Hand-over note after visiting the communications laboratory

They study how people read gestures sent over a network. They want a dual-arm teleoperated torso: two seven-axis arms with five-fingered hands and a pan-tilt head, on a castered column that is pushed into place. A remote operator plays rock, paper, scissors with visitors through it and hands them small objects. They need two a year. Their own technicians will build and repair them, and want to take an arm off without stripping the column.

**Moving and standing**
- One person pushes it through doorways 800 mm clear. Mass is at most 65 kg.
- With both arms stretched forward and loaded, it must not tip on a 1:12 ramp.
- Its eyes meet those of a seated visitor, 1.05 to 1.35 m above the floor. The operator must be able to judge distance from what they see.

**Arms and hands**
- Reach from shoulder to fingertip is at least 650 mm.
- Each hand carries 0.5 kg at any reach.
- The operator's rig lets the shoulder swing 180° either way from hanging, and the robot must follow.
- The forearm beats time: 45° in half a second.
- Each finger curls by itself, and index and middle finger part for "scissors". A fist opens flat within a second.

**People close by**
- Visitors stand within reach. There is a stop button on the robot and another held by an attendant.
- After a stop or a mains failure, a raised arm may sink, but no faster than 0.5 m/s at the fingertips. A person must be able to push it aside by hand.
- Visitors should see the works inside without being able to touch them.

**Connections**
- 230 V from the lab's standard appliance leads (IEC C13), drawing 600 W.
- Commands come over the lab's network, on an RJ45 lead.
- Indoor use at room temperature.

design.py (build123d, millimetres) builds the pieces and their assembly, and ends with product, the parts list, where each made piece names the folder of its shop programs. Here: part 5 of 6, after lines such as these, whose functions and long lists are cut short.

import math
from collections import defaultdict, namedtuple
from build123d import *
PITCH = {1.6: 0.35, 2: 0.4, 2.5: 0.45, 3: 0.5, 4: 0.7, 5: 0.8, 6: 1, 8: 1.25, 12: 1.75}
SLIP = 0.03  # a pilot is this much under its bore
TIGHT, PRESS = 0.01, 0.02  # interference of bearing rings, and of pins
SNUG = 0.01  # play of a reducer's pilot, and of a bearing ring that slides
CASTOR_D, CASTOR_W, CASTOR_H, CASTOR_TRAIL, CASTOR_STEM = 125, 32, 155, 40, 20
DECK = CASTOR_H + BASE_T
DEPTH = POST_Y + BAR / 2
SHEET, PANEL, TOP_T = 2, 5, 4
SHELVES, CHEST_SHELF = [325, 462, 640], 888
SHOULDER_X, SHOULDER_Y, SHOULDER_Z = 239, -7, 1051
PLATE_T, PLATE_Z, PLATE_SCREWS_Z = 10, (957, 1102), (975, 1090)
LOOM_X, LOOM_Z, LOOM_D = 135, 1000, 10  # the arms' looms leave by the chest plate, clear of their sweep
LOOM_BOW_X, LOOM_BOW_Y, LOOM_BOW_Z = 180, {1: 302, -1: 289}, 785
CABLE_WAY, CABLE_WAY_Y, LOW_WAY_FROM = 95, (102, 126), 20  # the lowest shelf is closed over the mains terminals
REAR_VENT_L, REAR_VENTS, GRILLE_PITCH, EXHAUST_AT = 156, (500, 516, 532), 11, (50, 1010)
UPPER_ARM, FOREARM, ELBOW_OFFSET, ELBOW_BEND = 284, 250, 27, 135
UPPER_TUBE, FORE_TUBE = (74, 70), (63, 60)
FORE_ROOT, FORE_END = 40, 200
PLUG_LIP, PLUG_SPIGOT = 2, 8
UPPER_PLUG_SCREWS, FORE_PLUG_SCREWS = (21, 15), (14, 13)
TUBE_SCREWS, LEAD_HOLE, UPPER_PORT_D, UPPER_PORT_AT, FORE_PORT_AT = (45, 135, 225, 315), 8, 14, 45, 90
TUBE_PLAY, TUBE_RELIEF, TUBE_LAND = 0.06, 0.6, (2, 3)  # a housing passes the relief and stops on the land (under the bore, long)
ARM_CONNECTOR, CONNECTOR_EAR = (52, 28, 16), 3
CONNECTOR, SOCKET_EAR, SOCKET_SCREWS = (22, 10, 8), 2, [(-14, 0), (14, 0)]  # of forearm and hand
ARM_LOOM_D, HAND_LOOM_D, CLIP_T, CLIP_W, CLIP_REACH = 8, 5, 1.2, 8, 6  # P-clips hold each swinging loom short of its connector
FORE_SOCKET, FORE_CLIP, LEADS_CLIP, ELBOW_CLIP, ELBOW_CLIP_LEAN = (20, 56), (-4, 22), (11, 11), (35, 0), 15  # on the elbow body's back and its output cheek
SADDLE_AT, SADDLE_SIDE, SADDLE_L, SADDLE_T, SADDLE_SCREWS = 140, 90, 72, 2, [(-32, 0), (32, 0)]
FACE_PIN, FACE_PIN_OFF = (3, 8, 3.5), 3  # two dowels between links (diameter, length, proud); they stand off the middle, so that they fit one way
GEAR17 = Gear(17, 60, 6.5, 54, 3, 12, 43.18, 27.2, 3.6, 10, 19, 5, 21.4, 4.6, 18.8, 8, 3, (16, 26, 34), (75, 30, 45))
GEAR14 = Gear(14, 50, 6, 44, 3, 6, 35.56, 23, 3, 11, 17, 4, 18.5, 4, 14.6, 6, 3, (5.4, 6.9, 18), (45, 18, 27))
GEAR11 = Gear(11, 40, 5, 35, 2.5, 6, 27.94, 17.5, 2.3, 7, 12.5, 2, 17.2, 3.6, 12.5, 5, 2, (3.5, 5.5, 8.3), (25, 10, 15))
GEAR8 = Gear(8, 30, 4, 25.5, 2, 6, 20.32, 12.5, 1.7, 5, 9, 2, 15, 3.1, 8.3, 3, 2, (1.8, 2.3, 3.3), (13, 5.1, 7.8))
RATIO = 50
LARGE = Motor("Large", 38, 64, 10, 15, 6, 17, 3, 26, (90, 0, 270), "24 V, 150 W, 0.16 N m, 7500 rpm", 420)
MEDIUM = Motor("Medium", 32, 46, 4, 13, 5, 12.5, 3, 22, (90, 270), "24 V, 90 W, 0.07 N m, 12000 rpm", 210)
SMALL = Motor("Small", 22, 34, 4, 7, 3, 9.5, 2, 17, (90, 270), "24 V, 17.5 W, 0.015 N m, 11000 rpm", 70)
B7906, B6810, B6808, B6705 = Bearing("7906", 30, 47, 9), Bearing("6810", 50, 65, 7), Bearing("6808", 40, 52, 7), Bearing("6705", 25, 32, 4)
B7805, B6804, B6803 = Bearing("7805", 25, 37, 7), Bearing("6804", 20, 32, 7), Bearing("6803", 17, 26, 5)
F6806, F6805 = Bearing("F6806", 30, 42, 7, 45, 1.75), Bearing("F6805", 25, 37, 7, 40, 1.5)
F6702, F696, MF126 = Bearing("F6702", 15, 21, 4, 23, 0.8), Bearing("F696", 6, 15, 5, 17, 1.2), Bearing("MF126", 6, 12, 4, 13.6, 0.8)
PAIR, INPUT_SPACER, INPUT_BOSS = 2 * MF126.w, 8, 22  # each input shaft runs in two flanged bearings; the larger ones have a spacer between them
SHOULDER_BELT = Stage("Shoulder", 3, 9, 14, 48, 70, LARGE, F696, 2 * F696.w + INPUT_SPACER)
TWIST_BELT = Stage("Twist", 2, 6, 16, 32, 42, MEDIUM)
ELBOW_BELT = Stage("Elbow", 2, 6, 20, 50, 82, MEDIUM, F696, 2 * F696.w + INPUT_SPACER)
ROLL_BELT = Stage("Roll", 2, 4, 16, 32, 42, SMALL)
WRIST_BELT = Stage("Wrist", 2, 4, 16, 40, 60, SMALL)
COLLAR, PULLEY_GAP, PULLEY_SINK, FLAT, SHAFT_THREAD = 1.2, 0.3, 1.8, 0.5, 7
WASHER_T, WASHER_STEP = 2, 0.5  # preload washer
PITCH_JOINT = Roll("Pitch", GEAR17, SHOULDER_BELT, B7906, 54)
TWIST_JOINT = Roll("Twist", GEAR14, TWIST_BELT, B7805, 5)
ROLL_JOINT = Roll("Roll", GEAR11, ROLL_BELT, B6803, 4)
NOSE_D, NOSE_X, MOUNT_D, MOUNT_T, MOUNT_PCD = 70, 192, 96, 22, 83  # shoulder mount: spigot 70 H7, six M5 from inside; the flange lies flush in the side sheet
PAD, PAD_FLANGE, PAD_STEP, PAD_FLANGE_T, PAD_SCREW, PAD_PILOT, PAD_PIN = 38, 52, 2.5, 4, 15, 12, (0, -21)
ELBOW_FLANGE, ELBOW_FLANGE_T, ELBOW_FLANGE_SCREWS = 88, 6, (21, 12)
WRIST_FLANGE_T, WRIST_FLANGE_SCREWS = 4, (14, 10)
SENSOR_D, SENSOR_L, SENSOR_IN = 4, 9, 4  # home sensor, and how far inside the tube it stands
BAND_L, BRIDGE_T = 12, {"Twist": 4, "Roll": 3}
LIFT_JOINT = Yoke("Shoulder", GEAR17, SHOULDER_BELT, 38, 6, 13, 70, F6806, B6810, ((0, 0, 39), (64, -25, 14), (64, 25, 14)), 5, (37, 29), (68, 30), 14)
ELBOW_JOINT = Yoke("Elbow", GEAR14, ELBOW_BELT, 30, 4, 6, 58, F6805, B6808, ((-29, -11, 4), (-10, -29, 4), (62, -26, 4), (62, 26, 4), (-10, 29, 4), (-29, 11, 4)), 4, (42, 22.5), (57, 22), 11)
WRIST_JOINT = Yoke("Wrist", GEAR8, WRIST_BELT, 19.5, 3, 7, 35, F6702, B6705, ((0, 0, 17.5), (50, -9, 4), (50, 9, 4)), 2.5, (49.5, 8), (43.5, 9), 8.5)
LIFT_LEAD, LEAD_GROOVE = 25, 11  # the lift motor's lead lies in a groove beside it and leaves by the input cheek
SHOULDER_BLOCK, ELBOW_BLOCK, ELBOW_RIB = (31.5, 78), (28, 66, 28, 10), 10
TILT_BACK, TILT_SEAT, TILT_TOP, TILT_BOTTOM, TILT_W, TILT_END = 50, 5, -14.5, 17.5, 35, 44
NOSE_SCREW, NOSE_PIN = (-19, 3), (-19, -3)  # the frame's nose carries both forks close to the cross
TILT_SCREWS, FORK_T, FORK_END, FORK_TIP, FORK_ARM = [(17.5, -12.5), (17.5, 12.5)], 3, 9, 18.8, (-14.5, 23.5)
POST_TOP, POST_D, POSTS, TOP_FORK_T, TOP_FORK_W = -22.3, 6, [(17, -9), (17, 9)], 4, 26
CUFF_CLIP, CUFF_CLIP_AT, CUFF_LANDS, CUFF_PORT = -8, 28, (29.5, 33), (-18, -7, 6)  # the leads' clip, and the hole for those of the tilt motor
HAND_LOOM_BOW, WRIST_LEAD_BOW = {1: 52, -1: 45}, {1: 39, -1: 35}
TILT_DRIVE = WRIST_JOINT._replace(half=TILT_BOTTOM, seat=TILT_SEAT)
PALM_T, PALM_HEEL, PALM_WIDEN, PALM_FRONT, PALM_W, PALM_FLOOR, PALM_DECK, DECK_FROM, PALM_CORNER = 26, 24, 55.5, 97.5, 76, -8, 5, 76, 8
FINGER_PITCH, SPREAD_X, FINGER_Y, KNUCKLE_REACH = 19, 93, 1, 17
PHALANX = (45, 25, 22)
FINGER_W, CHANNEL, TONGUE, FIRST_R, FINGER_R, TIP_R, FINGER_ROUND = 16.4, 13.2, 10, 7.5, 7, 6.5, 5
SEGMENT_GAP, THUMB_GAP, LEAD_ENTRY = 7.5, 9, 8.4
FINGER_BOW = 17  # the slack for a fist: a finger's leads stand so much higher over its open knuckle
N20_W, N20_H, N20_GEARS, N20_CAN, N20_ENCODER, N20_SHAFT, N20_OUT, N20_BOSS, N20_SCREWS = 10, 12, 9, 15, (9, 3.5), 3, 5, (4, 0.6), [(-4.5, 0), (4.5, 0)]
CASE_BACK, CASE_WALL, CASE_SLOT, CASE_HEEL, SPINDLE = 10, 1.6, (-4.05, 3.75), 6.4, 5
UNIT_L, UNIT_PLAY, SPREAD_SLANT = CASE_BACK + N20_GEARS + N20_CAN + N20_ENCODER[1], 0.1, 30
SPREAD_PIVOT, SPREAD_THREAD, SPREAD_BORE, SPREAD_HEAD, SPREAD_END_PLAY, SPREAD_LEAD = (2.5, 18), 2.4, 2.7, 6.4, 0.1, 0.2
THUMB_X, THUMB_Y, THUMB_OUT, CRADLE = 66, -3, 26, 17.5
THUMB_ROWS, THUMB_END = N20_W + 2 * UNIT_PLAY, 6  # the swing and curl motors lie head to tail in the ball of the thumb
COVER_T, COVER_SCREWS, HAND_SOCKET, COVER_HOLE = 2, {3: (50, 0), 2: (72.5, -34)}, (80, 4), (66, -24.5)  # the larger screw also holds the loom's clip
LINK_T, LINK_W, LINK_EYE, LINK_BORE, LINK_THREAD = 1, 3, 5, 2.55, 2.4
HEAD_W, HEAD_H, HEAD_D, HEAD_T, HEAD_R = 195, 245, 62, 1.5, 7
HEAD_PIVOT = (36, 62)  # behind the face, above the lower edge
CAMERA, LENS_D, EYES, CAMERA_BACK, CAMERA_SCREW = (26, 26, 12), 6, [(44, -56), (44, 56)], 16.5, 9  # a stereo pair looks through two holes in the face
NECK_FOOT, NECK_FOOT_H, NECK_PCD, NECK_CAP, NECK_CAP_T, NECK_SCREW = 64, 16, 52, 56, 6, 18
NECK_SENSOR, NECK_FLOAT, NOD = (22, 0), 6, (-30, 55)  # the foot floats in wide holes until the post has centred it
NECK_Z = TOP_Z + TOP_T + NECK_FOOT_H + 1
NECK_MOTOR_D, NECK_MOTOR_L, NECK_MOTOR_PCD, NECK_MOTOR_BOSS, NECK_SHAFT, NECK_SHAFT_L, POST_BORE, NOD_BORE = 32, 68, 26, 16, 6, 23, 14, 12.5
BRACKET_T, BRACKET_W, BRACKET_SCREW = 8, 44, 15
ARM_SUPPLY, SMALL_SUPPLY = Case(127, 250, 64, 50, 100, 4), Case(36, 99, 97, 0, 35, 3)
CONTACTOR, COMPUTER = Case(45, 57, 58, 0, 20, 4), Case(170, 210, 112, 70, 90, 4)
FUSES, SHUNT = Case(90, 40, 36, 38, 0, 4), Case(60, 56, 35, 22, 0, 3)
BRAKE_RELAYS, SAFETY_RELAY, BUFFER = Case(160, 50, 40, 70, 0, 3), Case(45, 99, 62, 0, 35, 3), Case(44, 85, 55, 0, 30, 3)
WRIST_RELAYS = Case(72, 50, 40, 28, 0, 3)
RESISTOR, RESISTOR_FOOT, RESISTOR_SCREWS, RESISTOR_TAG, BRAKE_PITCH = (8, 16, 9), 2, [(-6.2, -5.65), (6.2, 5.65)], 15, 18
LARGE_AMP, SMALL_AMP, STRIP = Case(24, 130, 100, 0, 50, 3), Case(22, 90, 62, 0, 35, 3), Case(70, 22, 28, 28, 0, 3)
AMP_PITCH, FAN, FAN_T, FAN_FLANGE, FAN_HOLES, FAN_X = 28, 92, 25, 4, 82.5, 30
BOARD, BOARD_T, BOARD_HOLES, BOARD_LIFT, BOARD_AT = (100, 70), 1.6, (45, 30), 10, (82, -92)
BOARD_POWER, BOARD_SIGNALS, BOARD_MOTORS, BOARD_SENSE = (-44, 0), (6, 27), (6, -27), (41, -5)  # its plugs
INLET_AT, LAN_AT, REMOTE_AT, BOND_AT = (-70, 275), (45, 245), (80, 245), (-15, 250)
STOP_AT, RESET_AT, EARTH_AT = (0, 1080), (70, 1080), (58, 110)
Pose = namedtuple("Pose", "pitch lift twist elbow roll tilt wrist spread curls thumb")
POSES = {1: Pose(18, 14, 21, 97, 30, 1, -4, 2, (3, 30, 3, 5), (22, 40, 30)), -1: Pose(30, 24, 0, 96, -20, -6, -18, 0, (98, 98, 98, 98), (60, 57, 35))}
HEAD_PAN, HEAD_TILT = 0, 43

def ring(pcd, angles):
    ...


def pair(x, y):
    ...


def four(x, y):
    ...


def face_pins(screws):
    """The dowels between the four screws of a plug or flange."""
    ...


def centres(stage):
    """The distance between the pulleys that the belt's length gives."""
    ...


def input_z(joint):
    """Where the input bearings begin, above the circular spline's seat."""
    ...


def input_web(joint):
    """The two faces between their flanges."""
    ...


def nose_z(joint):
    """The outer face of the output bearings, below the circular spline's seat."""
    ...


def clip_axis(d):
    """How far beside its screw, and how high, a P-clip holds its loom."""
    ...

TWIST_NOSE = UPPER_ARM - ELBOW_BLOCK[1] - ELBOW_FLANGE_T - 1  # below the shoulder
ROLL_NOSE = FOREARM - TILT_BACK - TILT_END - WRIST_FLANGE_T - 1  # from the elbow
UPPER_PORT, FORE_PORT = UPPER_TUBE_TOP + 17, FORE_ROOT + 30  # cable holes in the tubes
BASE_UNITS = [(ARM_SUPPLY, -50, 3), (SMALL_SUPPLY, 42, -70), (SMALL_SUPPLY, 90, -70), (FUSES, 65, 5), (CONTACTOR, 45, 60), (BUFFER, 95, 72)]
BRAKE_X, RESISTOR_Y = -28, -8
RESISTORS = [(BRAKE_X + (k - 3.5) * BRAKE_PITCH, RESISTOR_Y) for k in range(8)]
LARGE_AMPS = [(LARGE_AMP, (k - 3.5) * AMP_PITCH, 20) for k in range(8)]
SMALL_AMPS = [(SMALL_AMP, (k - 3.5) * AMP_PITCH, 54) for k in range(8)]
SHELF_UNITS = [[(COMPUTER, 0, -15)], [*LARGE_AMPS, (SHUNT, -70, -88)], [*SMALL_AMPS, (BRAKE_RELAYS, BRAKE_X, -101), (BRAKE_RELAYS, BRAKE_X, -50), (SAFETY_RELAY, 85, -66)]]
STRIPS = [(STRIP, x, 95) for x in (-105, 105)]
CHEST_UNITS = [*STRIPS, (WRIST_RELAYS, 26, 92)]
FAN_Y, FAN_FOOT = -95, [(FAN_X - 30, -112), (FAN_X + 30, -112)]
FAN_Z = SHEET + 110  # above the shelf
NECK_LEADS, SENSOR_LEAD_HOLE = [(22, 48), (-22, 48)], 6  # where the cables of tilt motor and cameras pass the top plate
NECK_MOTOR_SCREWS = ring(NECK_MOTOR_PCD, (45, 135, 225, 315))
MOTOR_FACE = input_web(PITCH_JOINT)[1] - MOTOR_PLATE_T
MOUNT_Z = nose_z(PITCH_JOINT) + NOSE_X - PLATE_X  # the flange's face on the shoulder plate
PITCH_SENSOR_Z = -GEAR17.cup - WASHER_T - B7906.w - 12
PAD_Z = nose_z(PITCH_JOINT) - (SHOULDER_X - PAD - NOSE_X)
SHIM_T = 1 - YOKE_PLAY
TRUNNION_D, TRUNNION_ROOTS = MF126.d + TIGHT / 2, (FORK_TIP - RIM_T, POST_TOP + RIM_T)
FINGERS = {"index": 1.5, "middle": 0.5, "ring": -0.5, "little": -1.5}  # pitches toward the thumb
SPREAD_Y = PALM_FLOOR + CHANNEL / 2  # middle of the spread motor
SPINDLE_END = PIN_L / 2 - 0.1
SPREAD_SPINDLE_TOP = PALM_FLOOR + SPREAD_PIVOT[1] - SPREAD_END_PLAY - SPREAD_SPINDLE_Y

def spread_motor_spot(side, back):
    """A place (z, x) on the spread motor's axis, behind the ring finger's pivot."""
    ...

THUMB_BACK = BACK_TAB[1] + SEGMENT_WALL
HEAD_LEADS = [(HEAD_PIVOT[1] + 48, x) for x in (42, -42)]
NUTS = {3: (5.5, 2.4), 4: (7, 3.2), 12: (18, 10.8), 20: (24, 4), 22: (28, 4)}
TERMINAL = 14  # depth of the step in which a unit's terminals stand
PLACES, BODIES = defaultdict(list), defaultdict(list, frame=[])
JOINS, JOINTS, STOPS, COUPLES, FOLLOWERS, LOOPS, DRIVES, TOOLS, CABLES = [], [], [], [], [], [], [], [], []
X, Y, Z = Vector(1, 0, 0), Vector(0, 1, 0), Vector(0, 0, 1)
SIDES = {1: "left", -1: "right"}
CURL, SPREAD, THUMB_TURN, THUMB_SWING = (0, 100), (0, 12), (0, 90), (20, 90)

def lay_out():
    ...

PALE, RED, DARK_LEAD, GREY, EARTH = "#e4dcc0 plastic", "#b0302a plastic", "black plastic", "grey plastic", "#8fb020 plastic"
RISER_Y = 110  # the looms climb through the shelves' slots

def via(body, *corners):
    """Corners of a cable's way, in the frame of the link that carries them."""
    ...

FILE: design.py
def cable(d, finish, *stretches, bend=8):
    """Runs straight between the corners and rounds each with up to bend diameters of radius."""
    bodies, corners = zip(*[corner for stretch in stretches for corner in stretch])
    runs = [b - a for a, b in zip(corners, corners[1:])]
    slopes = [0, *[math.tan(math.radians(a.get_angle(b)) / 2) for a, b in zip(runs, runs[1:])], 0]
    room = [min(bend * d, run.length / max(a + b, 1e-6)) for run, a, b in zip(runs, slopes, slopes[1:])]
    through = [(bodies[0], corners[0], runs[0])]
    for k in range(1, len(runs)):
        lead = min(room[k - 1], room[k]) * slopes[k]
        through += [(bodies[k], corners[k] + run.normalized() * by, run) for run, by in ((runs[k - 1], -lead), (runs[k], lead))]
    through.append((bodies[-1], corners[-1], runs[-1]))
    through = [a for a, b in zip(through, through[1:]) if (b[1] - a[1]).length > d / 2] + through[-1:]
    CABLES.append({"d": d, "finish": finish, "through": [[body, [round(v, 2) for v in at], [round(v, 3) for v in run.normalized()]] for body, at, run in through]})


def terminal(unit, floor, along=0, rise=30, across=0):
    """From a terminal on the step of a unit, straight up."""
    case, x, y = unit
    spot = (x + along, y + (case.d - TERMINAL) / 2 + across)
    return via("frame", (*spot, floor + case.h / 2), (*spot, floor + case.h / 2 + rise))


def riser(x, z0, z1, y=RISER_Y):
    return via("frame", (x, y, z0), (x, y, z1))


def crossing_riser(low_x, x, z0, z1, y=RISER_Y):
    """Through the lowest shelf at low_x, and over to x behind the computer."""
    return riser(low_x, z0, SHELVES[0] + 25, y) + riser(x, SHELVES[1] - 15, z1, y) if x < LOW_WAY_FROM else riser(x, z0, z1, y)


def wire_column():
    supply, hand_supply, logic, fuses, contactor, buffer = BASE_UNITS
    computer, (low, middle, high), chest = SHELF_UNITS[0][0], [z + SHEET for z in SHELVES], CHEST_SHELF + SHEET
    (x, z), tabs = INLET_AT, DEPTH + PANEL - 28
    # The leads of the mains plate lie in loops, so that it can be drawn back and laid down; the earth's is the longest.
    cable(6, GREY, via("frame", (x, tabs, z + 12), (x, 60, z + 12), (x - 25, 60, 240)), terminal(supply, DECK, -45, 47)[::-1])
    cable(5, GREY, terminal(supply, DECK, -38, 50), via("frame", (-20, 20, 280)), terminal(hand_supply, DECK, -12, 70)[::-1])
    cable(5, GREY, terminal(hand_supply, DECK, -6, 66), terminal(logic, DECK, -12, 66)[::-1])
    cable(3, EARTH, via("frame", (x, tabs, z - 14), (x, 30, z - 14), (-20, 30, 235), (25, 102, 235), (25, EARTH_AT[1], DECK + 3), (EARTH_AT[0] - 14, EARTH_AT[1], DECK + 3)))
    cable(3, EARTH, via("frame", (x + 6, tabs, z - 14), (x + 6, 100, z - 14), (-44, 100, BOND_AT[1]), (-44, DEPTH - 3, BOND_AT[1]), (BOND_AT[0] - 14, DEPTH - 3, BOND_AT[1])))
    bypass, relays, safety = SHELF_UNITS[2][-3:]
    cable(5.5, RED, terminal(supply, DECK, 50, 50), terminal(contactor, DECK, -18, 53)[::-1])
    cable(5.5, RED, terminal(contactor, DECK, -11, 55), terminal(fuses, DECK, -6, 66)[::-1])
    cable(5.5, DARK_LEAD, terminal(supply, DECK, 40, 58), terminal(fuses, DECK, -40, 72)[::-1])
    cable(3.5, RED, terminal(buffer, DECK, -16, 42), terminal(contactor, DECK, -18, 40, 4.5)[::-1])
    cable(3.5, DARK_LEAD, terminal(buffer, DECK, -8, 40), terminal(fuses, DECK, -40, 50, 4.5)[::-1])
    cable(3, RED, terminal(supply, DECK, 57, 46), terminal(fuses, DECK, -33, 60)[::-1])
    cable(5, RED, terminal(hand_supply, DECK, 8, 60), terminal(contactor, DECK, 12, 79, -4)[::-1])
    cable(4, RED, terminal(SHELF_UNITS[1][-1], middle, -20, 108), terminal(LARGE_AMPS[0], middle, 8, 76, -4)[::-1])
    for side, amps in ((-1, LARGE_AMPS[:4]), (1, LARGE_AMPS[:3:-1])):  # each arm's plus and return
        for k, finish in enumerate((RED, DARK_LEAD)):
            x = side * 72 + 4 * k - 2
            cable(3.5, finish, terminal(fuses, DECK, 22 + 5 * side + 4 * k, 112 + 4 * k), crossing_riser(80 + 4 * k, x, DECK + 130 + 4 * k, 605), terminal(amps[0], middle, 5 * k - 2, 91, -3)[::-1])
            for a, b in zip(amps, amps[1:]):
                cable(3.5, finish, terminal(a, middle, 5 * k - 2, 20 + 6 * k, -3), terminal(b, middle, 5 * k - 2, 20 + 6 * k, -3)[::-1])
    cable(4, RED, terminal(fuses, DECK, 40, 105), riser(89, 284, 745), via("frame", (98, 70, 745)), terminal(SMALL_AMPS[-1], high, 0, 35, -3)[::-1])
    to_safety = lambda k, row=0: terminal(safety, high, 6 * k - 18, 90 - 5 * k - row, row)[::-1]
    for k, start in enumerate((terminal(fuses, DECK, -24, 100), terminal(contactor, DECK, -2, 60), terminal(computer, low, 60, 40))):  # 24 V; coil and mirror contact; watchdog
        cable(3, GREY, start, riser(50 + 6 * k, (290, 290, 452)[k], 763 - 5 * k, 121), to_safety(k))
    cable(2.5, GREY, terminal(buffer, DECK, 10, 85), riser(68, 295, 752, 121), to_safety(1, 4.5))  # mains good
    cable(2.5, GREY, terminal(LARGE_AMPS[-1], middle, 7, 70, 4), riser(66, 600, 748, 105), to_safety(2, 4.5))  # the amplifiers' stop inputs
    one_channel = [(-1.5, RED), (1.5, DARK_LEAD)]  # out and back
    two_channels = [*one_channel, (-4.5, PALE), (4.5, GREY)]
    for k, ((x, z), deep, cores) in enumerate(((STOP_AT, 48, two_channels), (RESET_AT, 40, one_channel)), 3):
        for row, finish in cores:
            cable(2.5, finish, via("frame", (x, DEPTH + PANEL - deep, z + row), (x, 52 - row, z + row), (x, 52 - row, 785 - row)), to_safety(k, row))
    for row, finish in two_channels:
        x, z = REMOTE_AT[0] + row, REMOTE_AT[1]
        cable(2.5, finish, via("frame", (x, DEPTH + PANEL - 22, z), (x, 90, z), (x, 90, z + 30)), riser(x, z + 50, 738 - row, 116), to_safety(5, row))
    for module, row in ((relays, 0), (bypass, 4.5)):  # coils
        cable(3, GREY, terminal(module, high, 76, 71 - row), to_safety(6, row))
    wrist_relays = CHEST_UNITS[-1]
    cable(2.5, GREY, terminal(wrist_relays, chest, 0, 30), via("frame", (56, 52, 940), (56, 52, 785)), to_safety(2, -4.5))
    for x, y in RESISTORS:  # each lies between a brake relay's break contact and its motor, and the second module's contact lies across it
        along, level = x - BRAKE_X, high + RESISTOR[2] / 2
        for end in (-1, 1):
            tag = via("frame", (x, y + end * (RESISTOR_TAG - 1), level), (x, y + end * (RESISTOR_TAG - 1), level + 32 + 4 * end))
            cable(2, RED if end < 0 else DARK_LEAD, tag, terminal(relays, high, along + 1.5 * end, 16 + 4 * end, 4.5)[::-1])
        cable(3.5, GREY, terminal(bypass, high, along, 34), terminal(relays, high, along, 34, -4.5)[::-1])
    cable(5, DARK_LEAD, terminal(logic, DECK, 0, 40), terminal(fuses, DECK, 10, 70)[::-1])
    cable(5, DARK_LEAD, terminal(fuses, DECK, 2, 95), via("frame", (40, RISER_Y, 274), (40, RISER_Y, 430)), terminal(computer, low, 75, 47)[::-1])
    cable(5, "#3060a0 plastic", via("frame", (LAN_AT[0], DEPTH + PANEL - 30, LAN_AT[1]), (LAN_AT[0], 92, LAN_AT[1]), (48, 92, 280)), riser(48, 305, 400, 113), via("frame", (48, 76, 400)))
    cable(2.5, DARK_LEAD, terminal(fuses, DECK, -18, 90), riser(28, 290, 600, 121), via("frame", (FAN_X, -30, 600), (FAN_X, -30, SHELVES[1] + FAN_Z), (FAN_X, FAN_Y + FAN_T, SHELVES[1] + FAN_Z)))
    x, z, back = 20, EXHAUST_AT[1] - 40, DEPTH - FAN_T
    cable(2.5, DARK_LEAD, terminal(fuses, DECK, -18, 84, 4), riser(31, 285, 790, 114), via("frame", (x, 50, 850), (x, 50, 935), (x, 75, z), (x, back, z)))
    cable(2.5, DARK_LEAD, via("frame", (x - 4, back, z), (x - 4, back - 15, z), (-x, back - 15, z), (-x, back, z)))
    for amps, floor, x in ((LARGE_AMPS, middle, -90), (SMALL_AMPS, high, -84)):
        top = floor + amps[0][0].h + 8
        cable(2, GREY, terminal(computer, low, x + 12, 40), riser(x, 440, top), terminal(amps[0], floor, 7, amps[0][0].h / 2 + 8, 4)[::-1])
        for a, b in zip(amps, amps[1:]):
            cable(2, GREY, terminal(a, floor, 7, 14, 4), terminal(b, floor, 7, 14, 4)[::-1])
    for a, b in zip(SMALL_AMPS, SMALL_AMPS[1:]):
        cable(4, RED, terminal(a, high, 0, 20, -3), terminal(b, high, 0, 20, -3)[::-1])
    for side, strip in zip((-1, 1), STRIPS):
        up_to_strip = lambda k, x: via("frame", (x, 30 + 3 * k, 850), (x, 30 + 3 * k, 948 - k), (strip[1] + side * (5 * k - 32), 99, 948 - k)) + terminal(strip, chest, side * (5 * k - 32))[:1]
        for k, n in enumerate(range(4)[::side]):
            large, small = LARGE_AMPS[n + 4 * (side > 0)], SMALL_AMPS[n + 4 * (side > 0)]
            contact = side * (k + 0.5) * BRAKE_PITCH
            cable(4, PALE, terminal(large, middle, -7, 65, 3), riser(side * (6 + 16 * k), 615, 725), terminal(relays, high, contact - 4, 63)[::-1])
            cable(4, PALE, terminal(relays, high, contact + 4, 100), up_to_strip(k, side * (74 + 5 * k)))
            cable(3, PALE, terminal(small, high, -7, 50, 3), via("frame", (side * (20 + 22 * k), -20, 790)), up_to_strip(k + 4, side * (94 + 5 * k)))
        cable(6, GREY, terminal(computer, low, side * 16, 45), riser(side * 16, 452, 800, 119), up_to_strip(8, side * 102))
        cable(4, PALE, terminal(strip, chest, -side * 30, 34, 5), terminal(wrist_relays, chest, side * 28, 28)[::-1])  # J5 to J7, to their relays and back
        board = lambda x, y: via("frame", (side * BOARD_AT[0] + x, BOARD_AT[1] + y, 936), (side * BOARD_AT[0] + x, BOARD_AT[1] + y, chest + BOARD_LIFT + BOARD_T))
        cable(4, RED, terminal(contactor, DECK, 19, 80 + side * 4, 2 + side * 2), crossing_riser(36, side * 42, 300, 760, 121), via("frame", (side * 42, -30, 830), (side * 42, -30, 936)), board(*BOARD_POWER))
        cable(2, GREY, terminal(computer, low, side * 36, 45), riser(side * 36, 452, 770, 121), via("frame", (side * 52, -30, 840), (side * 52, -30, 936)), board(*BOARD_SIGNALS))
        cable(3, GREY, terminal(computer, low, side * 24, 45), riser(side * 23, 452, 775, 121), via("frame", (side * 60, -30, 845), (side * 60, -30, 936)), board(*BOARD_SENSE))
        cable(5, PALE, terminal(strip, chest, side * 14, 32), board(*BOARD_MOTORS))
        sensor_x = side * (NOSE_X + nose_z(PITCH_JOINT) - PITCH_SENSOR_Z)
        cable(1.5, DARK_LEAD, terminal(strip, chest, side * 28, 40), via("frame", (sensor_x, 45, 1100), (sensor_x, SHOULDER_Y, 1100), (sensor_x, SHOULDER_Y, SHOULDER_Z + B7906.d / 2 + 2 + SENSOR_L)))
        motor_x, motor_z = side * (NOSE_X + nose_z(PITCH_JOINT) - MOTOR_FACE + LARGE.can + LARGE.encoder / 2), SHOULDER_Z - centres(SHOULDER_BELT)
        cable(4, DARK_LEAD, terminal(strip, chest, side * 32, 40), via("frame", (side * 146, 70, motor_z), (motor_x, 40, motor_z), (motor_x, SHOULDER_Y + LARGE.d / 2 - 1, motor_z)))
    cable(3, DARK_LEAD, terminal(STRIPS[0], chest, 33, 18), via("frame", (-40, 70, 922), (0, 45, 900), (0, NECK_MOTOR_D / 2 - 2, 900)))
    cable(1.5, DARK_LEAD, terminal(STRIPS[1], chest, -28, 60), via("frame", (NECK_SENSOR[0], 50, 1090), (*NECK_SENSOR, 1125), (*NECK_SENSOR, NECK_Z - 1 - SENSOR_L)))
    # Behind the head each cable stands in a bow that is long enough for the furthest nod and turn.
    to_motor, to_cameras = [via("frame", (x, y, 1110), (x, y, 1180), (x, y + 42, 1225), (x, y, 1285)) + via("head", (across, HEAD_D + 45, z), (across, HEAD_PIVOT[0], z)) for (x, y), (z, across) in zip(NECK_LEADS, HEAD_LEADS)]
    cable(3, DARK_LEAD, terminal(STRIPS[1], chest, -33, 50), to_motor, via("head", (80, HEAD_PIVOT[0], HEAD_PIVOT[1] + 36), (80, HEAD_PIVOT[0], HEAD_PIVOT[1] + NECK_MOTOR_D / 2 - 2)))
    socket = lambda eye, aside: via("head", *[(eye[1] + aside, CAMERA_BACK - CAMERA[2] / 2, eye[0] + CAMERA[1] / 2 + rise) for rise in (24, 0)])
    cable(3, DARK_LEAD, terminal(computer, low, -8, 45), riser(-8, 452, 790, 121), via("frame", (-12, 48, 850), (-12, 48, 1000)), to_cameras, socket(EYES[0], -5))
    cable(2, GREY, socket(EYES[0], 5)[::-1], socket(EYES[1], -5))


def wire_arm(side, strip):
    s = SIDES[side]
    upper, elbow, forearm, wrist, palm_body = (f"{s} {b}" for b in ("upper arm", "elbow", "forearm", "wrist", "hand"))
    on = lambda body, *corners: via(body, *[(side * x, y, z) for x, y, z in corners])  # x outward
    (long, wide, high), floor = ARM_CONNECTOR, UPPER_TUBE[0] / 2 + SADDLE_T
    top, level = long / 2 - SADDLE_AT, floor + high / 2
    about = lambda r, angle, z: (*ring(2 * r, [angle])[0], z)
    through = lambda aside, *radii: [Vector(r, aside, -UPPER_PORT).rotate(Axis.Z, 180 - UPPER_PORT_AT) for r in radii]  # straight through the bush
    bow = [(LOOM_X, LOOM_BOW_Y[side], LOOM_Z), (LOOM_BOW_X, LOOM_BOW_Y[side], LOOM_BOW_Z), (255, 150, LOOM_BOW_Z)]
    cable(LOOM_D, PALE, terminal(strip, CHEST_SHELF + SHEET, side * 20, 20), on("frame", (LOOM_X, 75, 955), (LOOM_X, 85, LOOM_Z), *bow),
          on(upper, (0, 125, top - 14), (0, floor + high, top - 14)))
    z = -centres(SHOULDER_BELT)
    cable(3, DARK_LEAD, via(upper, (1 - LARGE.d / 2, -33, z), (-LIFT_LEAD, -24, z), (-LIFT_LEAD, 62, z), (-22, 62, -84), (4, level + 3, -94), (4, level + 3, top)))
    cable(3, DARK_LEAD, via(upper, (centres(TWIST_BELT) - MEDIUM.d / 2, 0, -UPPER_PORT), *through(-0.8, 18, 56), (-26, 58, -UPPER_PORT), (-4, level + 3, -UPPER_PORT), (-4, level + 3, top)))
    gap = SENSOR_IN - UPPER_TUBE[1] / 2
    cable(1.5, DARK_LEAD, via(upper, (gap, 0, SENSOR_L - TWIST_NOSE), (gap, 0, -115), *through(1.6, 20, 54), (-30, level, top - 8), (-wide / 2, level, top - 8)))
    motor_z = centres(ELBOW_BELT)
    bight = lambda r, z: [(wide / 2, level, z), about(r + 14, 47, z), about(r + 6, 38, -165), about(r + 18, 45, -238), about(r + 16, 92, -238), about(r + 12, 108, -182)]
    # Past each twist joint the cables lie in a bight along the tube, which is long enough to wind half round it either way.
    cable(3, DARK_LEAD, on(upper, *bight(45, top - 18)),
          on(elbow, (-47, 20, 100), (-48, 16, 22), (-56, -6, 22), (-54, 0, motor_z), (ELBOW_JOINT.half - MEDIUM.can - MEDIUM.encoder, 0, motor_z)))
    (beside, above), past = clip_axis(ARM_LOOM_D), CLIP_W / 2 + 1
    cheek, y, z = -ELBOW_JOINT.half - ELBOW_JOINT.cheek - above, FORE_SOCKET[1] - ELBOW_OFFSET + above, -FORE_SOCKET[0]
    on_cheek = [tuple(Vector(cheek, beside, k).rotate(Axis.X, -ELBOW_CLIP_LEAN) + ELBOW_CLIP[0] * Z) for k in (15, past, -past, -30)]
    cable(ARM_LOOM_D, PALE, on(upper, *bight(51, top - 7)), on(elbow, (-54, 26, 102), *on_cheek),
          on(forearm, *[(x, y, z - FORE_CLIP[0] - beside) for x in (-68, -FORE_CLIP[1] - past, -CONNECTOR[1] / 2)]), bend=4)
    # Six leads and the hand's loom lie side by side in the socket's clip, and four of them and the loom in the cuff's.
    places = [*ring(ARM_LOOM_D - 2.6, range(-125, 126, 50)), (-1.4, 0)]
    lane = LEADS_CLIP[1] + beside
    from_socket = lambda k: on(forearm, *[(x, y + places[k][1], along) for x, along in ((CONNECTOR[1] / 2, z + 7 + places[k][0]), (lane + places[k][0], z + 7 + places[k][0]), (lane + places[k][0], -50))])
    cable(2.5, DARK_LEAD, from_socket(2), on(forearm, (-0.8, 50, -FORE_PORT), (-0.8, SMALL.d / 2 - centres(ROLL_BELT), -FORE_PORT)), bend=5)
    gap = FORE_TUBE[1] / 2 - SENSOR_IN
    cable(1.5, DARK_LEAD, from_socket(3), on(forearm, (1.4, 46, -FORE_PORT), (1.4, gap - 5, -FORE_PORT), (0, gap, -95), (0, gap, SENSOR_L - ROLL_NOSE)))
    clip_z, last = TILT_BACK - FOREARM + CUFF_CLIP, (295 - side * POSES[side].roll) / 2
    in_clip = lambda k: [tuple(Vector(CUFF_LANDS[1] + above + places[k][1], beside - places[k][0], clip_z + step).rotate(Axis.Z, -CUFF_CLIP_AT)) for step in (20, past, -past)]
    sagging = lambda k: (from_socket(k) + via(forearm, *[about(41 + k / 2, angle, z) for angle, z in ((90 - side * 14, -76), (140, -98), (190, -118), (190, -146), (last, -160))])
                         + via(wrist, about(44 + k / 2, 30, -170), *in_clip(k)))
    motor_z, back = TILT_BACK + centres(WRIST_BELT) - FOREARM, TILT_BOTTOM - SMALL.can - SMALL.encoder
    for k, finish in ((0, RED), (1, DARK_LEAD)):  # motor and encoder
        x, (along, aside, _) = 17 + 2 * k, CUFF_PORT
        port = [(out, aside + 1 - 2 * k, TILT_BACK - FOREARM + along) for out in (in_clip(4 + k)[0][0], 22)]
        cable(2, finish, sagging(4 + k), via(wrist, *port, (x, back + 2, TILT_BACK - FOREARM), (x, back + 2, motor_z - 1 + 2 * k), (SMALL.d / 2 - 1, back + 2, motor_z - 1 + 2 * k)))
        cable(2, finish, sagging(k), via(wrist, (41, -8, -228), (44, -side * WRIST_LEAD_BOW[side], -246 - 2 * k)),
              via(palm_body, (16, WRIST_LEAD_BOW[side], -side * (22 + 2 * k)), (20, 24, -side * (10 + 2 * k)), (22.5, 7.2, -side * (10 + 2 * k))))
    wire_hand(side, sagging(6) + via(wrist, (40, -8, -228), (48, -side * HAND_LOOM_BOW[side], -246)))


def wire_hand(side, loom):
    s, (x, z), top = SIDES[side], HAND_SOCKET, PALM_T / 2 + COVER_T
    (hole_x, hole_z), near, far, level = COVER_HOLE, z + CONNECTOR[0] / 2, z - CONNECTOR[0] / 2, top + CONNECTOR[2] - 2.5
    in_hand = lambda *corners: via(f"{s} hand", *[(x, y, side * z) for x, y, z in corners])  # z toward the thumb
    on_cradle = lambda *corners: via(f"{s} thumb cradle", *[(x, -side * y, z) for x, y, z in corners])  # y toward the back of the hand
    (beside, above), (clip_x, clip_z) = clip_axis(HAND_LOOM_D), COVER_SCREWS[3]
    cable(HAND_LOOM_D, "#4a1812 plastic", loom, in_hand((14, HAND_LOOM_BOW[side], -10), *[(along, top + above, clip_z + beside) for along in (clip_x - 17, clip_x - CLIP_W / 2 - 1, x - CONNECTOR[1] / 2)]))
    for e, finish in ((-0.5, RED), (0.5, PALE)):  # motor and encoder
        into_segment = lambda digit, x=LEAD_ENTRY, z=0: via(f"{s} {digit} first", (x, 12, z + side * e), (x, N20_ENCODER[0] / 2, z + side * e))
        for (finger, k), curl in zip(FINGERS.items(), POSES[side].curls):
            across, bow = k * FINGER_PITCH + e, FINGER_BOW * (1 - curl / CURL[1])
            cable(0.9, finish, in_hand((x + CONNECTOR[1] / 2, level, z + 5 * k + e), (x + 10, level, z + 6 * k + e), (SPREAD_X + 8, top + 3 + bow / 2, across), (SPREAD_X + KNUCKLE_REACH, 14 + bow, across)), into_segment(finger))
        spread_z, spread_x = spread_motor_spot(1, UNIT_L - 1.5)
        for k, ends in ((1, [(THUMB_X + e, 4.5, hole_z + 6), (THUMB_X + e, THUMB_Y, hole_z + 10), (THUMB_X + e, THUMB_Y, THUMB_OUT - UNIT_L)]), (-1, [(spread_x + e, SPREAD_Y + N20_ENCODER[0] / 2, spread_z)])):  # to the motors in the palm
            down = (hole_x + k + e, hole_z + k)
            cable(0.9, finish, in_hand((x - CONNECTOR[1] / 2, level, far + 3 + k + e), (down[0], level, far + 3 + k + e), (down[0], level, down[1]), (down[0], 9, down[1]), *ends))
        row, over = -side * THUMB_ROWS, THUMB_BACK + 1.2
        to_thumb = lambda k: in_hand((x + 3.5 * k + e, level, near), (x + 3.5 * k + e, level, near + 7), (THUMB_X + k + e, level, THUMB_OUT + 2)) + on_cradle((CRADLE + k + e, 14, -8))
        cable(0.9, finish, to_thumb(-1), via(f"{s} thumb first", (LEAD_ENTRY - 4 + e, 13, row)), into_segment("thumb"))
        cable(0.9, finish, to_thumb(1), via(f"{s} thumb first", (LEAD_ENTRY + e, over, row + side * e), (PHALANX[0] - LEAD_ENTRY, over, row + side * e)), into_segment("thumb", PHALANX[0] - LEAD_ENTRY, row)[1:])


def wire_up():
    wire_column()
    for side, strip in zip((-1, 1), STRIPS):
        wire_arm(side, strip)



ROCK = {"spread": 0, "curls": (98, 98, 98, 98), "thumb": (60, 57, 35)}
PAPER = {"spread": 10, "curls": (0, 0, 0, 0), "thumb": (5, 55, 0)}
SCISSORS = {"spread": 10, "curls": (0, 0, 98, 98), "thumb": (30, 60, 30)}


def act(seconds, left, right, pan, tilt):
    move = {"neck pan": pan - HEAD_PAN, "neck tilt": tilt - HEAD_TILT}
    names = ["shoulder pitch", "shoulder lift", "upper arm twist", "elbow", "forearm twist", "wrist tilt", "wrist pitch", "ring spread", *[f"{f} curl" for f in FINGERS], "thumb turn", "thumb swing", "thumb curl"]
    angles = lambda pose: [*pose[:8], *pose.curls, *pose.thumb]
    for side, pose in ((1, left), (-1, right)):
        move |= {f"{SIDES[side]} {name}": to - now for name, to, now in zip(names, angles(pose), angles(POSES[side]))}
    return {"move": move, "seconds": seconds}


RAISED, LOWERED = Pose(25, 15, 5, 120, 0, -15, 0, **ROCK), Pose(20, 15, 5, 75, 0, 15, 0, **ROCK)
SHOW = [
    act(1, RAISED, RAISED, 0, 0),
    act(0.5, LOWERED, LOWERED, 0, -15),
    act(0.5, RAISED, RAISED, 0, 0),
    act(0.9, Pose(45, 20, 5, 50, -80, 0, 10, **PAPER), Pose(45, 20, 5, 50, 0, 5, 0, **SCISSORS), 0, -28),
    act(0.7, Pose(45, 20, 5, 50, -80, 0, 10, **PAPER), Pose(50, 20, 10, 55, 0, 5, -15, **SCISSORS), 30, -28),
    act(1.3, Pose(10, 25, -20, 60, 30, 0, 0, **PAPER), Pose(110, 35, -15, 60, 60, 0, 0, **SCISSORS), -30, 15),
    act(1.3, POSES[1], POSES[-1], HEAD_PAN, HEAD_TILT),
]


def thread(m, start, end, male=False):
    return {"male": male, "d": m, "pitch": PITCH.get(m, 1.5), "from": list(start), "to": list(end)}


def sold(name, material, finish, grams, threads=(), **more):
    return {"bought": name, "material": material, "finish": finish, "grams": grams, **({"threads": list(threads)} if threads else {}), **more}

def bought_pieces():
    pieces = {}
    standards = {"Cap": "ISO4762", "Button": "ISO7380", "Countersunk": "ISO10642", "Set": "ISO4026"}
    for name in PLACES:
        words = name.split(",")[0].split()
        if words[0] in standards and words[1] == "screw":
            pieces[name] = {"bought": f"{standards[words[0]]} {words[2]}", "finish": "zinc steel"}
        elif words[0] == "Dowel":
            pieces[name] = {"bought": f"ISO2338 {words[1]}"}
        elif words[0] == "Relief":
            pieces[name] = sold(f"split strain relief grommet, groove {words[2]}, gripping {words[4]} mm", "rubber", "black rubber", 1, flexible=True)
        elif name.startswith("Cable clip"):
            pieces[name] = sold(f"nylon P-clip for a bundle of {words[2]} mm, hole for M3", "PA6", "#e8dcc0 plastic", 0.6)
        elif words[0] == "Grommet":
            pieces[name] = sold(f"open cable grommet, groove {words[1]}", "rubber", "black rubber", 1, flexible=True)
    pieces |= {name: {"bought": f"ISO4032 M{m}"} for name, m in (("Nut M3", 3), ("Nut M4", 4), ("Nut M12, thread lock", 12))}
    pieces |= {f"Nut M{m}": sold(f"panel nut M{m} x 1.5", "PA6", "black plastic", 2, [thread(m, (0, 0, 0), (0, 0, NUTS[m][1]))]) for m in (20, 22)}
    for b in (B7906, B6810, B6808, B7805, B6804, B6803, B6705, F6806, F6805, F6702, F696, MF126):
        kind = "angular contact ball bearing" if b in (B7906, B7805) else "flanged ball bearing" if b.rim_d else "ball bearing"
        grams = 0.0041 * (b.od ** 2 - b.d ** 2) * b.w
        for part, share in (("inner", 0.35), ("outer", 0.65)):
            pieces[f"Bearing {b.name} {part} ring"] = sold(f"shielded {kind} {b.name}, {b.d} x {b.od} x {b.w}", "bearing steel", "bright steel", round(share * grams, 1))
    for g in (GEAR17, GEAR14, GEAR11, GEAR8):
        name = "strain wave reducer, cup set size {}, {} to 1, output screws M{}, {} N m at 2000 rpm, {} N m lasting mean, {} N m peak".format(g.size, RATIO, g.boss_m, *g.torque)
        z = g.w + g.proud / 2
        pieces[f"Circular spline {g.size}"] = sold(name, "cast iron", "grey steel", g.grams[0])
        pieces[f"Flexspline {g.size}"] = sold(name, "alloy steel", "bright steel", g.grams[1])
        pieces[f"Wave generator {g.size}"] = sold(name, "bearing steel", "bright steel", g.grams[2], [thread(g.set_m, (*p, z), (*q, z)) for p, q in zip(ring(g.shaft, (0, 90)), ring(g.hub, (0, 90)))])
    for m in (LARGE, MEDIUM, SMALL):
        name = f"brushed DC servo motor {m.d} x {m.can}, {m.rating}, with encoder"
        pieces[f"{m.name} motor"] = sold(name, "steel", "blackened steel", round(0.75 * m.grams), [thread(m.m, (*p, 0), (*p, -6)) for p in ring(m.pcd, m.holes)])
        pieces[f"{m.name} motor rotor"] = sold(name, "steel", "bright steel", round(0.25 * m.grams))
    for s in (SHOULDER_BELT, TWIST_BELT, ELBOW_BELT, ROLL_BELT, WRIST_BELT):
        form = {2: "GT2", 3: "HTD 3M"}[s.pitch]
        for part, n, bore in (("input", s.large, MF126.d), ("motor", s.small, s.motor.shaft)):
            grams = round(0.0019 * (n * s.pitch / math.pi) ** 2 * (s.width + 1), 1)
            z, locked = (s.width + 1) / 2, part == "motor"
            pieces[f"{s.name} {part} pulley"] = sold(f"timing pulley {form}, {n} teeth, {s.width} mm belt, D bore {bore}", "aluminium", "aluminium", grams,
                                                     [thread(2, (bore / 2 - FLAT, 0, z), (n * s.pitch / math.tau, 0, z))] * locked)
        pieces[f"{s.name} belt"] = sold(f"timing belt {form}, {s.pitch} mm pitch, {s.width} wide, endless, {s.teeth * s.pitch} long", "rubber", "black rubber", round(s.teeth * s.pitch ** 2 * s.width / 1500, 1), flexible=True)
    ratings = {"Arm supply": (ARM_SUPPLY, "enclosed power supply 230 V to 24 V, 1000 W, 42 A", 2100), "Hand supply": (SMALL_SUPPLY, "enclosed power supply 230 V to 6 V, 72 W, 12 A", 420),
               "Logic supply": (SMALL_SUPPLY, "enclosed power supply 230 V to 5 V, 75 W, 15 A", 420), "Contactor": (CONTACTOR, "DC contactor, two poles, 50 A, mirror contact, coil 24 V with suppressor", 360),
               "Fuse block": (FUSES, "covered fuse block, six blade fuses of 20, 20, 10, 10, 2 and 2 A, with a return bar", 130), "Shunt regulator": (SHUNT, "shunt regulator 27 V, 50 W, for braking motors", 150),
               "Control computer": (COMPUTER, "control computer 5 V 35 W with network, USB, 32 analogue outputs, 32 PWM outputs, 64 analogue inputs, 32 encoder counters and a watchdog contact", 2600),
               "Large amplifier": (LARGE_AMP, "DC servo amplifier 24 V, 10 A, 15 A peak, fused, with adjustable I2t limit, stop input and ready output", 380), "Small amplifier": (SMALL_AMP, "DC servo amplifier 24 V, 2 A, 4 A peak, fused, with adjustable I2t limit", 130),
               "Terminal block": (STRIP, "terminal block with keyed plugs, 16 ways of 15 A and 64 signal ways, 0.5 A fuse in the encoders' feed", 90),
               "Brake relays": (BRAKE_RELAYS, "relay module, eight changeover relays of 16 A, coils 24 V with suppressors", 260),
               "Wrist relays": (WRIST_RELAYS, "relay module, six changeover relays of 6 A, coils 24 V with suppressors", 120),
               "Buffer module": (BUFFER, "capacitor buffer module 24 V, 10 A, 100 J, fused, with a mains-good contact", 350),
               "Safety relay": (SAFETY_RELAY, "safety relay 24 V, two channels, instant and 0.5 s delayed contacts, monitored manual reset and feedback loop", 240)}
    finishes = {"Control computer": "#35603c paint", "Contactor": "dark grey plastic", "Fuse block": "black plastic", "Shunt regulator": "black paint", "Terminal block": "#e8dcc0 plastic", "Large amplifier": "dark grey paint", "Small amplifier": "dark grey paint", "Arm supply": "black paint",
                "Brake relays": "dark grey plastic", "Wrist relays": "dark grey plastic", "Buffer module": "black paint", "Safety relay": "dark grey plastic"}
    for piece, (case, name, grams) in ratings.items():
        pieces[piece] = sold(name, "steel", finishes.get(piece, "zinc steel"), grams, [thread(case.m, (x, y, 0), (x, y, 8)) for x, y in four(case.hx, case.hy)])
    castor = f"swivel castor {CASTOR_D} x {CASTOR_W}, stem M12 x {CASTOR_STEM}, brake, 100 kg"
    finger = "N20 micro metal gear motor 10 x 12, 6 V, 298 to 1, 70 rpm, 0.11 N m, stall 0.3 N m at 0.6 A, 3 mm D shaft, with encoder"
    wire = "wire rope 7 x 49, 0.6 mm, 300 N, open length with two swaged nipples and an end barrel"
    neck_motor = "planetary gear motor 32 mm, 24 V, 15 rpm, 2 N m, with encoder"
    return pieces | {
        "Castor head": sold(castor, "zinc steel", "zinc steel", 82, [thread(12, (0, 0, 0), (0, 0, CASTOR_STEM), True)]),
        "Castor fork": sold(castor, "zinc steel", "zinc steel", 250),
        "Castor hub": sold(castor, "PP", "#aab5a8 plastic", 120),
        "Castor tyre": sold(castor, "rubber", "#66756a rubber", 240),
        "Finger motor": sold(finger, "steel", "bright steel", 10, [thread(1.6, (*p, 0), (*p, -2.5)) for p in N20_SCREWS]),
        "Finger motor shaft": sold(finger, "steel", "bright steel", 0.7),
        "Bevel pinion": sold("bevel gear, module 0.4, 16 teeth, hardened steel, D bore 3", "alloy steel", "bright steel", 0.5),
        "Bevel wheel": sold("bevel gear, module 0.4, 32 teeth, hardened steel, D bore 5", "alloy steel", "bright steel", 2.3),
        "Rubber tip": sold("domed silicone end cap, bore 8, 14 x 14", "silicone", "#f0e8e0 rubber", 1.6),
        "Countersunk screw M1.6x3, thread lock": sold("countersunk socket screw M1.6 x 3, thread lock", "steel", "zinc steel", 0.06, [thread(1.6, (0, 0, -1), (0, 0, -3), True)]),
        "Neck motor": sold(neck_motor, "steel", "zinc steel", 240, [thread(3, (*p, 0), (*p, -7)) for p in NECK_MOTOR_SCREWS]),
        "Neck motor shaft": sold(neck_motor, "steel", "bright steel", 15),
        "Flange screw M4x12": sold("flanged button screw ISO 7380-2 M4 x 12", "steel", "zinc steel", 1.7, [thread(4, (0, 0, 0), (0, 0, -12), True)]),
        "Flange screw M4x12, thread lock": sold("flanged button screw ISO 7380-2 M4 x 12, thread lock", "steel", "zinc steel", 1.7, [thread(4, (0, 0, 0), (0, 0, -12), True)]),
        "Flange screw M4x20, thread lock": sold("flanged button screw ISO 7380-2 M4 x 20, thread lock", "steel", "zinc steel", 2.4, [thread(4, (0, 0, 0), (0, 0, -20), True)]),
        "Flange screw M3x6, thread lock": sold("flanged button screw ISO 7380-2 M3 x 6, thread lock", "steel", "blackened steel", 0.6, [thread(3, (0, 0, 0), (0, 0, -6), True)]),
        "Knuckle pivot screw": sold("shoulder screw 4 x 3.1, M3, hardened, thread lock", "alloy steel", "blackened steel", 0.8, [thread(3, (0, 0, 0), (0, 0, -5), True)]),
        "Spread pivot screw": sold("shoulder screw {} x {}, M2, hardened, thread lock".format(*SPREAD_PIVOT), "alloy steel", "blackened steel", 0.8, [thread(2, (0, 0, 0), (0, 0, -SPREAD_THREAD), True)]),
        "Link screw": sold("shoulder screw 2.5 x 1.2, M2, hardened, thread lock", "alloy steel", "blackened steel", 0.2, [thread(2, (0, 0, 0), (0, 0, -LINK_THREAD), True)]),
        "Clocking screw": sold("shoulder screw 4 x 2.1, M3, hardened, thread lock", "alloy steel", "bright steel", 0.7, [thread(3, (0, 0, 0), (0, 0, -5), True)]),
        "Crank pin 4x6": sold("hardened and ground dowel pin ISO 8734, 4 x 6", "bearing steel", "bright steel", 0.6),
        "Knuckle wire": sold(wire, "stainless steel 304", "dark grey steel", 0.2, flexible=True),
        "Tip wire": sold(wire, "stainless steel 304", "dark grey steel", 0.1, flexible=True),
        "Wire nipple": sold(wire, "stainless steel 304", "bright steel", 0.01),
        "Wire end nipple": sold(wire, "stainless steel 304", "bright steel", 0.01),
        "Wire barrel": sold(wire, "stainless steel 304", "bright steel", 0.2),
        "Home flag": sold("matt black adhesive tape, 8 wide", "PET", "black plastic", 0.1, flexible=True),
        "Home dot": sold("matt black adhesive dot, 6 across", "PET", "black plastic", 0.01, flexible=True),
        "Brake resistor": sold("wirewound resistor in an aluminium case, 1.5 ohms, 10 W, 250 J a pulse", "aluminium", "#b89a48 anodised aluminium", 6),
        "Camera": sold("cased USB camera 26 x 26 x 12, 5 V 1 W, wide-angle lens, with a link socket for a stereo pair", "aluminium", "#8a8f80 anodised aluminium", 14,
                       [thread(2, (*p, 0), (*p, 4)) for p in pair(0, CAMERA_SCREW)]),
        "Home sensor": sold("reflective photo sensor 4 mm, 5 V", "stainless steel 303", "bright steel", 1),
        "Fan": sold("axial fan 92 x 92 x 25, 24 V 3 W", "PBT-GF30", "black plastic", 85),
        "Cable gland": sold("nylon cable gland with M20 x 1.5 thread, clamps 6 to 12 mm", "PA6", "light grey plastic", 11, [thread(20, (0, 0, 0), (0, 0, -10), True)]),
        "Reset button": sold("push button, one piece, 22 mm, with one NO contact", "PA6", "#3060a0 plastic", 30, [thread(22, (0, 0, 0), (0, 0, -14), True)]),
        "Remote stop socket": sold("keyed four-pole panel socket M20, with a bridging plug", "PA6", "black plastic", 15, [thread(20, (0, 0, 0), (0, 0, -12), True)]),
        "Mains inlet": sold("mains inlet C14 with two-pole switch and 6.3 A fuse, flanged", "PA6 V0", "black plastic", 35),
        "Stop button": sold("latching emergency stop button, one piece, 22 mm, with two NC contacts", "PA6", "#c0281e plastic", 55, [thread(22, (0, 0, 0), (0, 0, -14), True)]),
        "Network socket": sold("RJ45 panel coupler M20", "PA6", "black plastic", 15, [thread(20, (0, 0, 0), (0, 0, -12), True)]),
        "Earth lug": sold("crimp ring terminal M4 for the earth wire", "copper", "zinc steel", 0.8),
        "Earth lock washer": sold("toothed lock washer DIN 6797 A 4.3", "spring steel", "zinc steel", 0.2),
        "Arm connector": sold("keyed, latching modular connector with cable clamps, six contacts of 10 A and 56 of 2 A, an insert for each lead", "PA6", "light grey plastic", 35),
        "Connector": sold("keyed, latching wire-to-wire connector, three rows, 1 mm pitch, 2 A, with mounting ears", "PA6", "#e8dcc0 plastic", 2),
        "Clinch nut": {"bought": "CLINCH M3"},
        "Standoff": {"bought": "STANDOFF M3x12"},
    }


def tolerances():
    """Seats, journals, pilots, dowel holes and the lengths that set an end play are held closely. A size as drawn has its play or interference in it."""
    held = defaultdict(list)
    holes = lambda *spots, position=0.02: [{"at": list(at), "size": "H7", "position": position} for at in spots]
    fits = lambda *rounds: [{"at": [0, 0, z], "d": d, "size": size} for d, z, size in rounds]
    faces = lambda place, *spots: [{"at": list(at), "place": place} for at in spots]
    web = lambda j, z=0: fits((j.stage.bearing.od, z + sum(input_web(j)) / 2, "H6")) + faces(0.04, *[(0, j.stage.bearing.od / 2 + 0.7, z + face) for face in input_web(j)])
    blocks = {"Shoulder block": LIFT_JOINT, "Elbow block": ELBOW_JOINT, "Left palm": WRIST_JOINT, "Right palm": WRIST_JOINT}
    barrels = {"Shoulder barrel": LIFT_JOINT, "Left elbow body": ELBOW_JOINT, "Right elbow body": ELBOW_JOINT, "Wrist cross": WRIST_JOINT}
    for name, j in blocks.items():
        held[name] += holes(*[(x, y, way * (j.half - 1)) for x, y in pair(*j.dowel) for way in (-1, 1)])
        held[name] += faces(0.04, *[(j.dowel[0] - 2.5, j.dowel[1] + 1.5, way * j.half) for way in (-1, 1)])
    for name, j in barrels.items():
        held[name] += fits((j.front.od, 4 - j.half, "H6"), (j.gear.od, j.seat + 2, "H6"), (j.rear.od - TIGHT, j.half - 3, "JS6"))
        held[name] += faces(0.04, (0, j.front.od / 2 + 0.7, 1 - j.half + j.front.rim_t), (0, j.rear.od / 2 - 0.5, j.half - 1 - j.rear.w))
    for j in (LIFT_JOINT, ELBOW_JOINT, WRIST_JOINT):
        g, dowelled = j.gear, lambda z: holes(*[(x, y, z) for x, y in pair(*j.dowel)])
        held[f"{j.name} output cheek"] += dowelled(-j.half - 1) + fits((j.front.d + TIGHT, 3 - j.half, "js6"), (g.bore - SNUG, j.seat - g.cup + 0.4, "js6"))
        held[f"{j.name} input cheek"] += dowelled(j.half + 1) + fits((j.rear.d - SNUG, j.half - 3, "js6")) + web(j, j.seat)
        held[f"{j.name} shim"] += faces(0.01, (0, j.rear.d / 2 + 0.5, SHIM_T))
    for j, shaft in ((PITCH_JOINT, "Pitch shaft"), (TWIST_JOINT, "Elbow flange shaft"), (ROLL_JOINT, "Wrist flange shaft")):
        g, b, outer, inner = j.gear, j.bearing, nose_z(j) + j.bearing.w / 2, -j.gear.cup - WASHER_T - j.bearing.w / 2
        held[f"{j.name} housing"] += fits((g.od, g.w / 2, "H6"), (b.od - TIGHT, inner, "JS6"), (b.od, outer, "H6"))
        held[shaft] += fits((b.d + TIGHT, outer, "js6"), (b.d - SNUG, inner, "js6"), (g.bore - SNUG, -g.cup, "js6"))
        held[f"{j.name} cap"] += fits((g.od - SNUG, g.w + 1.5, "js6")) + web(j)
        held[f"{j.name} preload washer"] += fits((g.bore, 1, "H7"))
    for j in (PITCH_JOINT, LIFT_JOINT, TWIST_JOINT, ELBOW_JOINT, ROLL_JOINT, WRIST_JOINT):
        held[f"{j.name} input shaft"] += fits((MF126.d, input_z(j) + 2, "h6"), (j.gear.shaft - SNUG, j.gear.w / 2, "js6"))
    held["Input spacer"] += faces(0.03, (0, F696.d / 2 + 0.5, INPUT_SPACER))
    for plug, housing, j, tube in (("Upper arm plug", "Twist housing", TWIST_JOINT, UPPER_TUBE), ("Forearm plug", "Roll housing", ROLL_JOINT, FORE_TUBE)):
        held[plug] += fits((tube[1] - TUBE_PLAY, PLUG_LIP + 1, "h7"))
        held[housing] += fits((tube[1] - TUBE_PLAY, nose_z(j) + 2, "h7"))
    held["Pitch housing"] += fits((NOSE_D - SLIP, MOUNT_Z + PLATE_T / 2, "js7"))
    held["Shoulder plate"] += [{"at": [SHOULDER_Y, SHOULDER_Z, PLATE_T / 2], "size": "H7"}]
    held["Pitch shaft"] += fits((PAD_PILOT - SLIP, PAD_Z - 1, "js7"))
    held["Shoulder barrel"] += [{"at": [PAD - 2, 0, 0], "size": "H7"}]
    held["Wrist cross"] += [{"at": [0, y, 0], "d": TRUNNION_D, "size": "js5"} for y in (TRUNNION_ROOTS[0] + 2, TRUNNION_ROOTS[1] - 2)]
    held["Wrist crank"] += fits((F6702.d + TIGHT, TILT_TOP + 2, "js6"), (TRUNNION_D, POST_TOP - 1, "js6"), (GEAR8.bore - SNUG, TILT_SEAT - GEAR8.cup + 0.4, "js6"))
    held["Wrist frame"] += fits((GEAR8.od, TILT_SEAT + 2, "H6"), (F6702.od, TILT_TOP + 2.5, "H6")) + holes((*NOSE_PIN, TILT_BOTTOM - 1), (*NOSE_PIN, POST_TOP + 1))
    held["Wrist drive fork"] += web(TILT_DRIVE, TILT_SEAT) + fits((GEAR8.od - SNUG, TILT_BOTTOM - 1, "js6")) + holes((*NOSE_PIN, TILT_BOTTOM + 1), (-TILT_BACK, 0, FORK_TIP + 1))
    held["Wrist top fork"] += holes(*[(*at, POST_TOP - 1) for at in (NOSE_PIN, (0, 0), (-TILT_BACK, 0))])
    for case in ("Finger gear case", "Thumb gear case"):
        held[case] += holes((0, 0, TONGUE / 2 - 0.5), (0, 0, -TONGUE / 2), (CASE_WALL / 2 - CASE_BACK, 0, 0))
    held["Finger spindle"] += fits((SPINDLE, 0, "h6"))
    held["Spread spindle"] += fits((SPINDLE, 0, "h6")) + faces(0.03, *[(0, SPREAD_HEAD / 2 - 0.3, z) for z in (SPINDLE_END, SPREAD_SPINDLE_TOP)])
    held["Neck post"] += fits((B6804.d + TIGHT, -4, "js6"))
    held["Neck foot"] += fits((B6804.od, NECK_FOOT_H - 3, "H7"))
    held["Tilt bearing bracket"] += fits((MF126.od - TIGHT, BRACKET_T / 2, "JS6"))
    for name, spots, z in (("Upper arm plug", face_pins(UPPER_PLUG_SCREWS), 1), ("Forearm plug", face_pins(FORE_PLUG_SCREWS), 1), ("Pitch shaft", [PAD_PIN], PAD_Z + 1),
                           ("Elbow flange shaft", face_pins(ELBOW_FLANGE_SCREWS), nose_z(TWIST_JOINT) - 4), ("Wrist flange shaft", face_pins(WRIST_FLANGE_SCREWS), nose_z(ROLL_JOINT) - 4)):
        held[name] += holes(*[(x, y, z) for x, y in spots])
    for name, spots, x in (("Shoulder block", face_pins(UPPER_PLUG_SCREWS), SHOULDER_BLOCK[1]), ("Elbow block", four(ELBOW_FLANGE_SCREWS[0], FACE_PIN_OFF), ELBOW_BLOCK[1]),
                           ("Wrist frame", face_pins(WRIST_FLANGE_SCREWS), TILT_END), ("Shoulder barrel", [PAD_PIN], PAD),
                           *[(f"{s.title()} elbow body", [(side * (ELBOW_OFFSET + y), -side * x) for x, y in face_pins(FORE_PLUG_SCREWS)], FORE_ROOT) for side, s in SIDES.items()]):
        held[name] += holes(*[(x - 1, y, z) for y, z in spots], position=0.025)
    for name, tube, nose in (("Upper arm tube", UPPER_TUBE, TWIST_NOSE - SHOULDER_BLOCK[1]), ("Forearm tube", FORE_TUBE, ROLL_NOSE - FORE_ROOT)):
        held[name] = [{"at": [*ring(tube[1], [20])[0], z], "size": "H8"} for z in (PLUG_LIP + PLUG_SPIGOT / 2, nose - BAND_L / 2)]
    together = [["Upper arm tube", "Upper arm plug"], ["Upper arm tube", "Twist housing"], ["Forearm tube", "Forearm plug"], ["Forearm tube", "Roll housing"]]
    return {name: {"general": "ISO 2768-fH", "features": features} for name, features in held.items()} | {"together": together}


def made(folder, material, finish):
    return {"folder": folder, "material": material, "finish": finish}


HARD, PLAIN, BENT, STAINLESS = "aluminium 7075-T6", "aluminium 6061-T6", "aluminium 5052-H32", "stainless steel 303"
BRIGHT, POLISHED, DARK, BLACK, SMOKED = "aluminium", "#b4ab80 aluminium", "#34342a anodised aluminium", "#141414 anodised aluminium", "#4a2208 clear"
BRONZE, RUBBER, IVORY = "phosphor bronze", "rubber NBR", "#e8e0d0 rubber"

if __name__ == "__main__":
    ORDER = lay_out()
    wire_up()
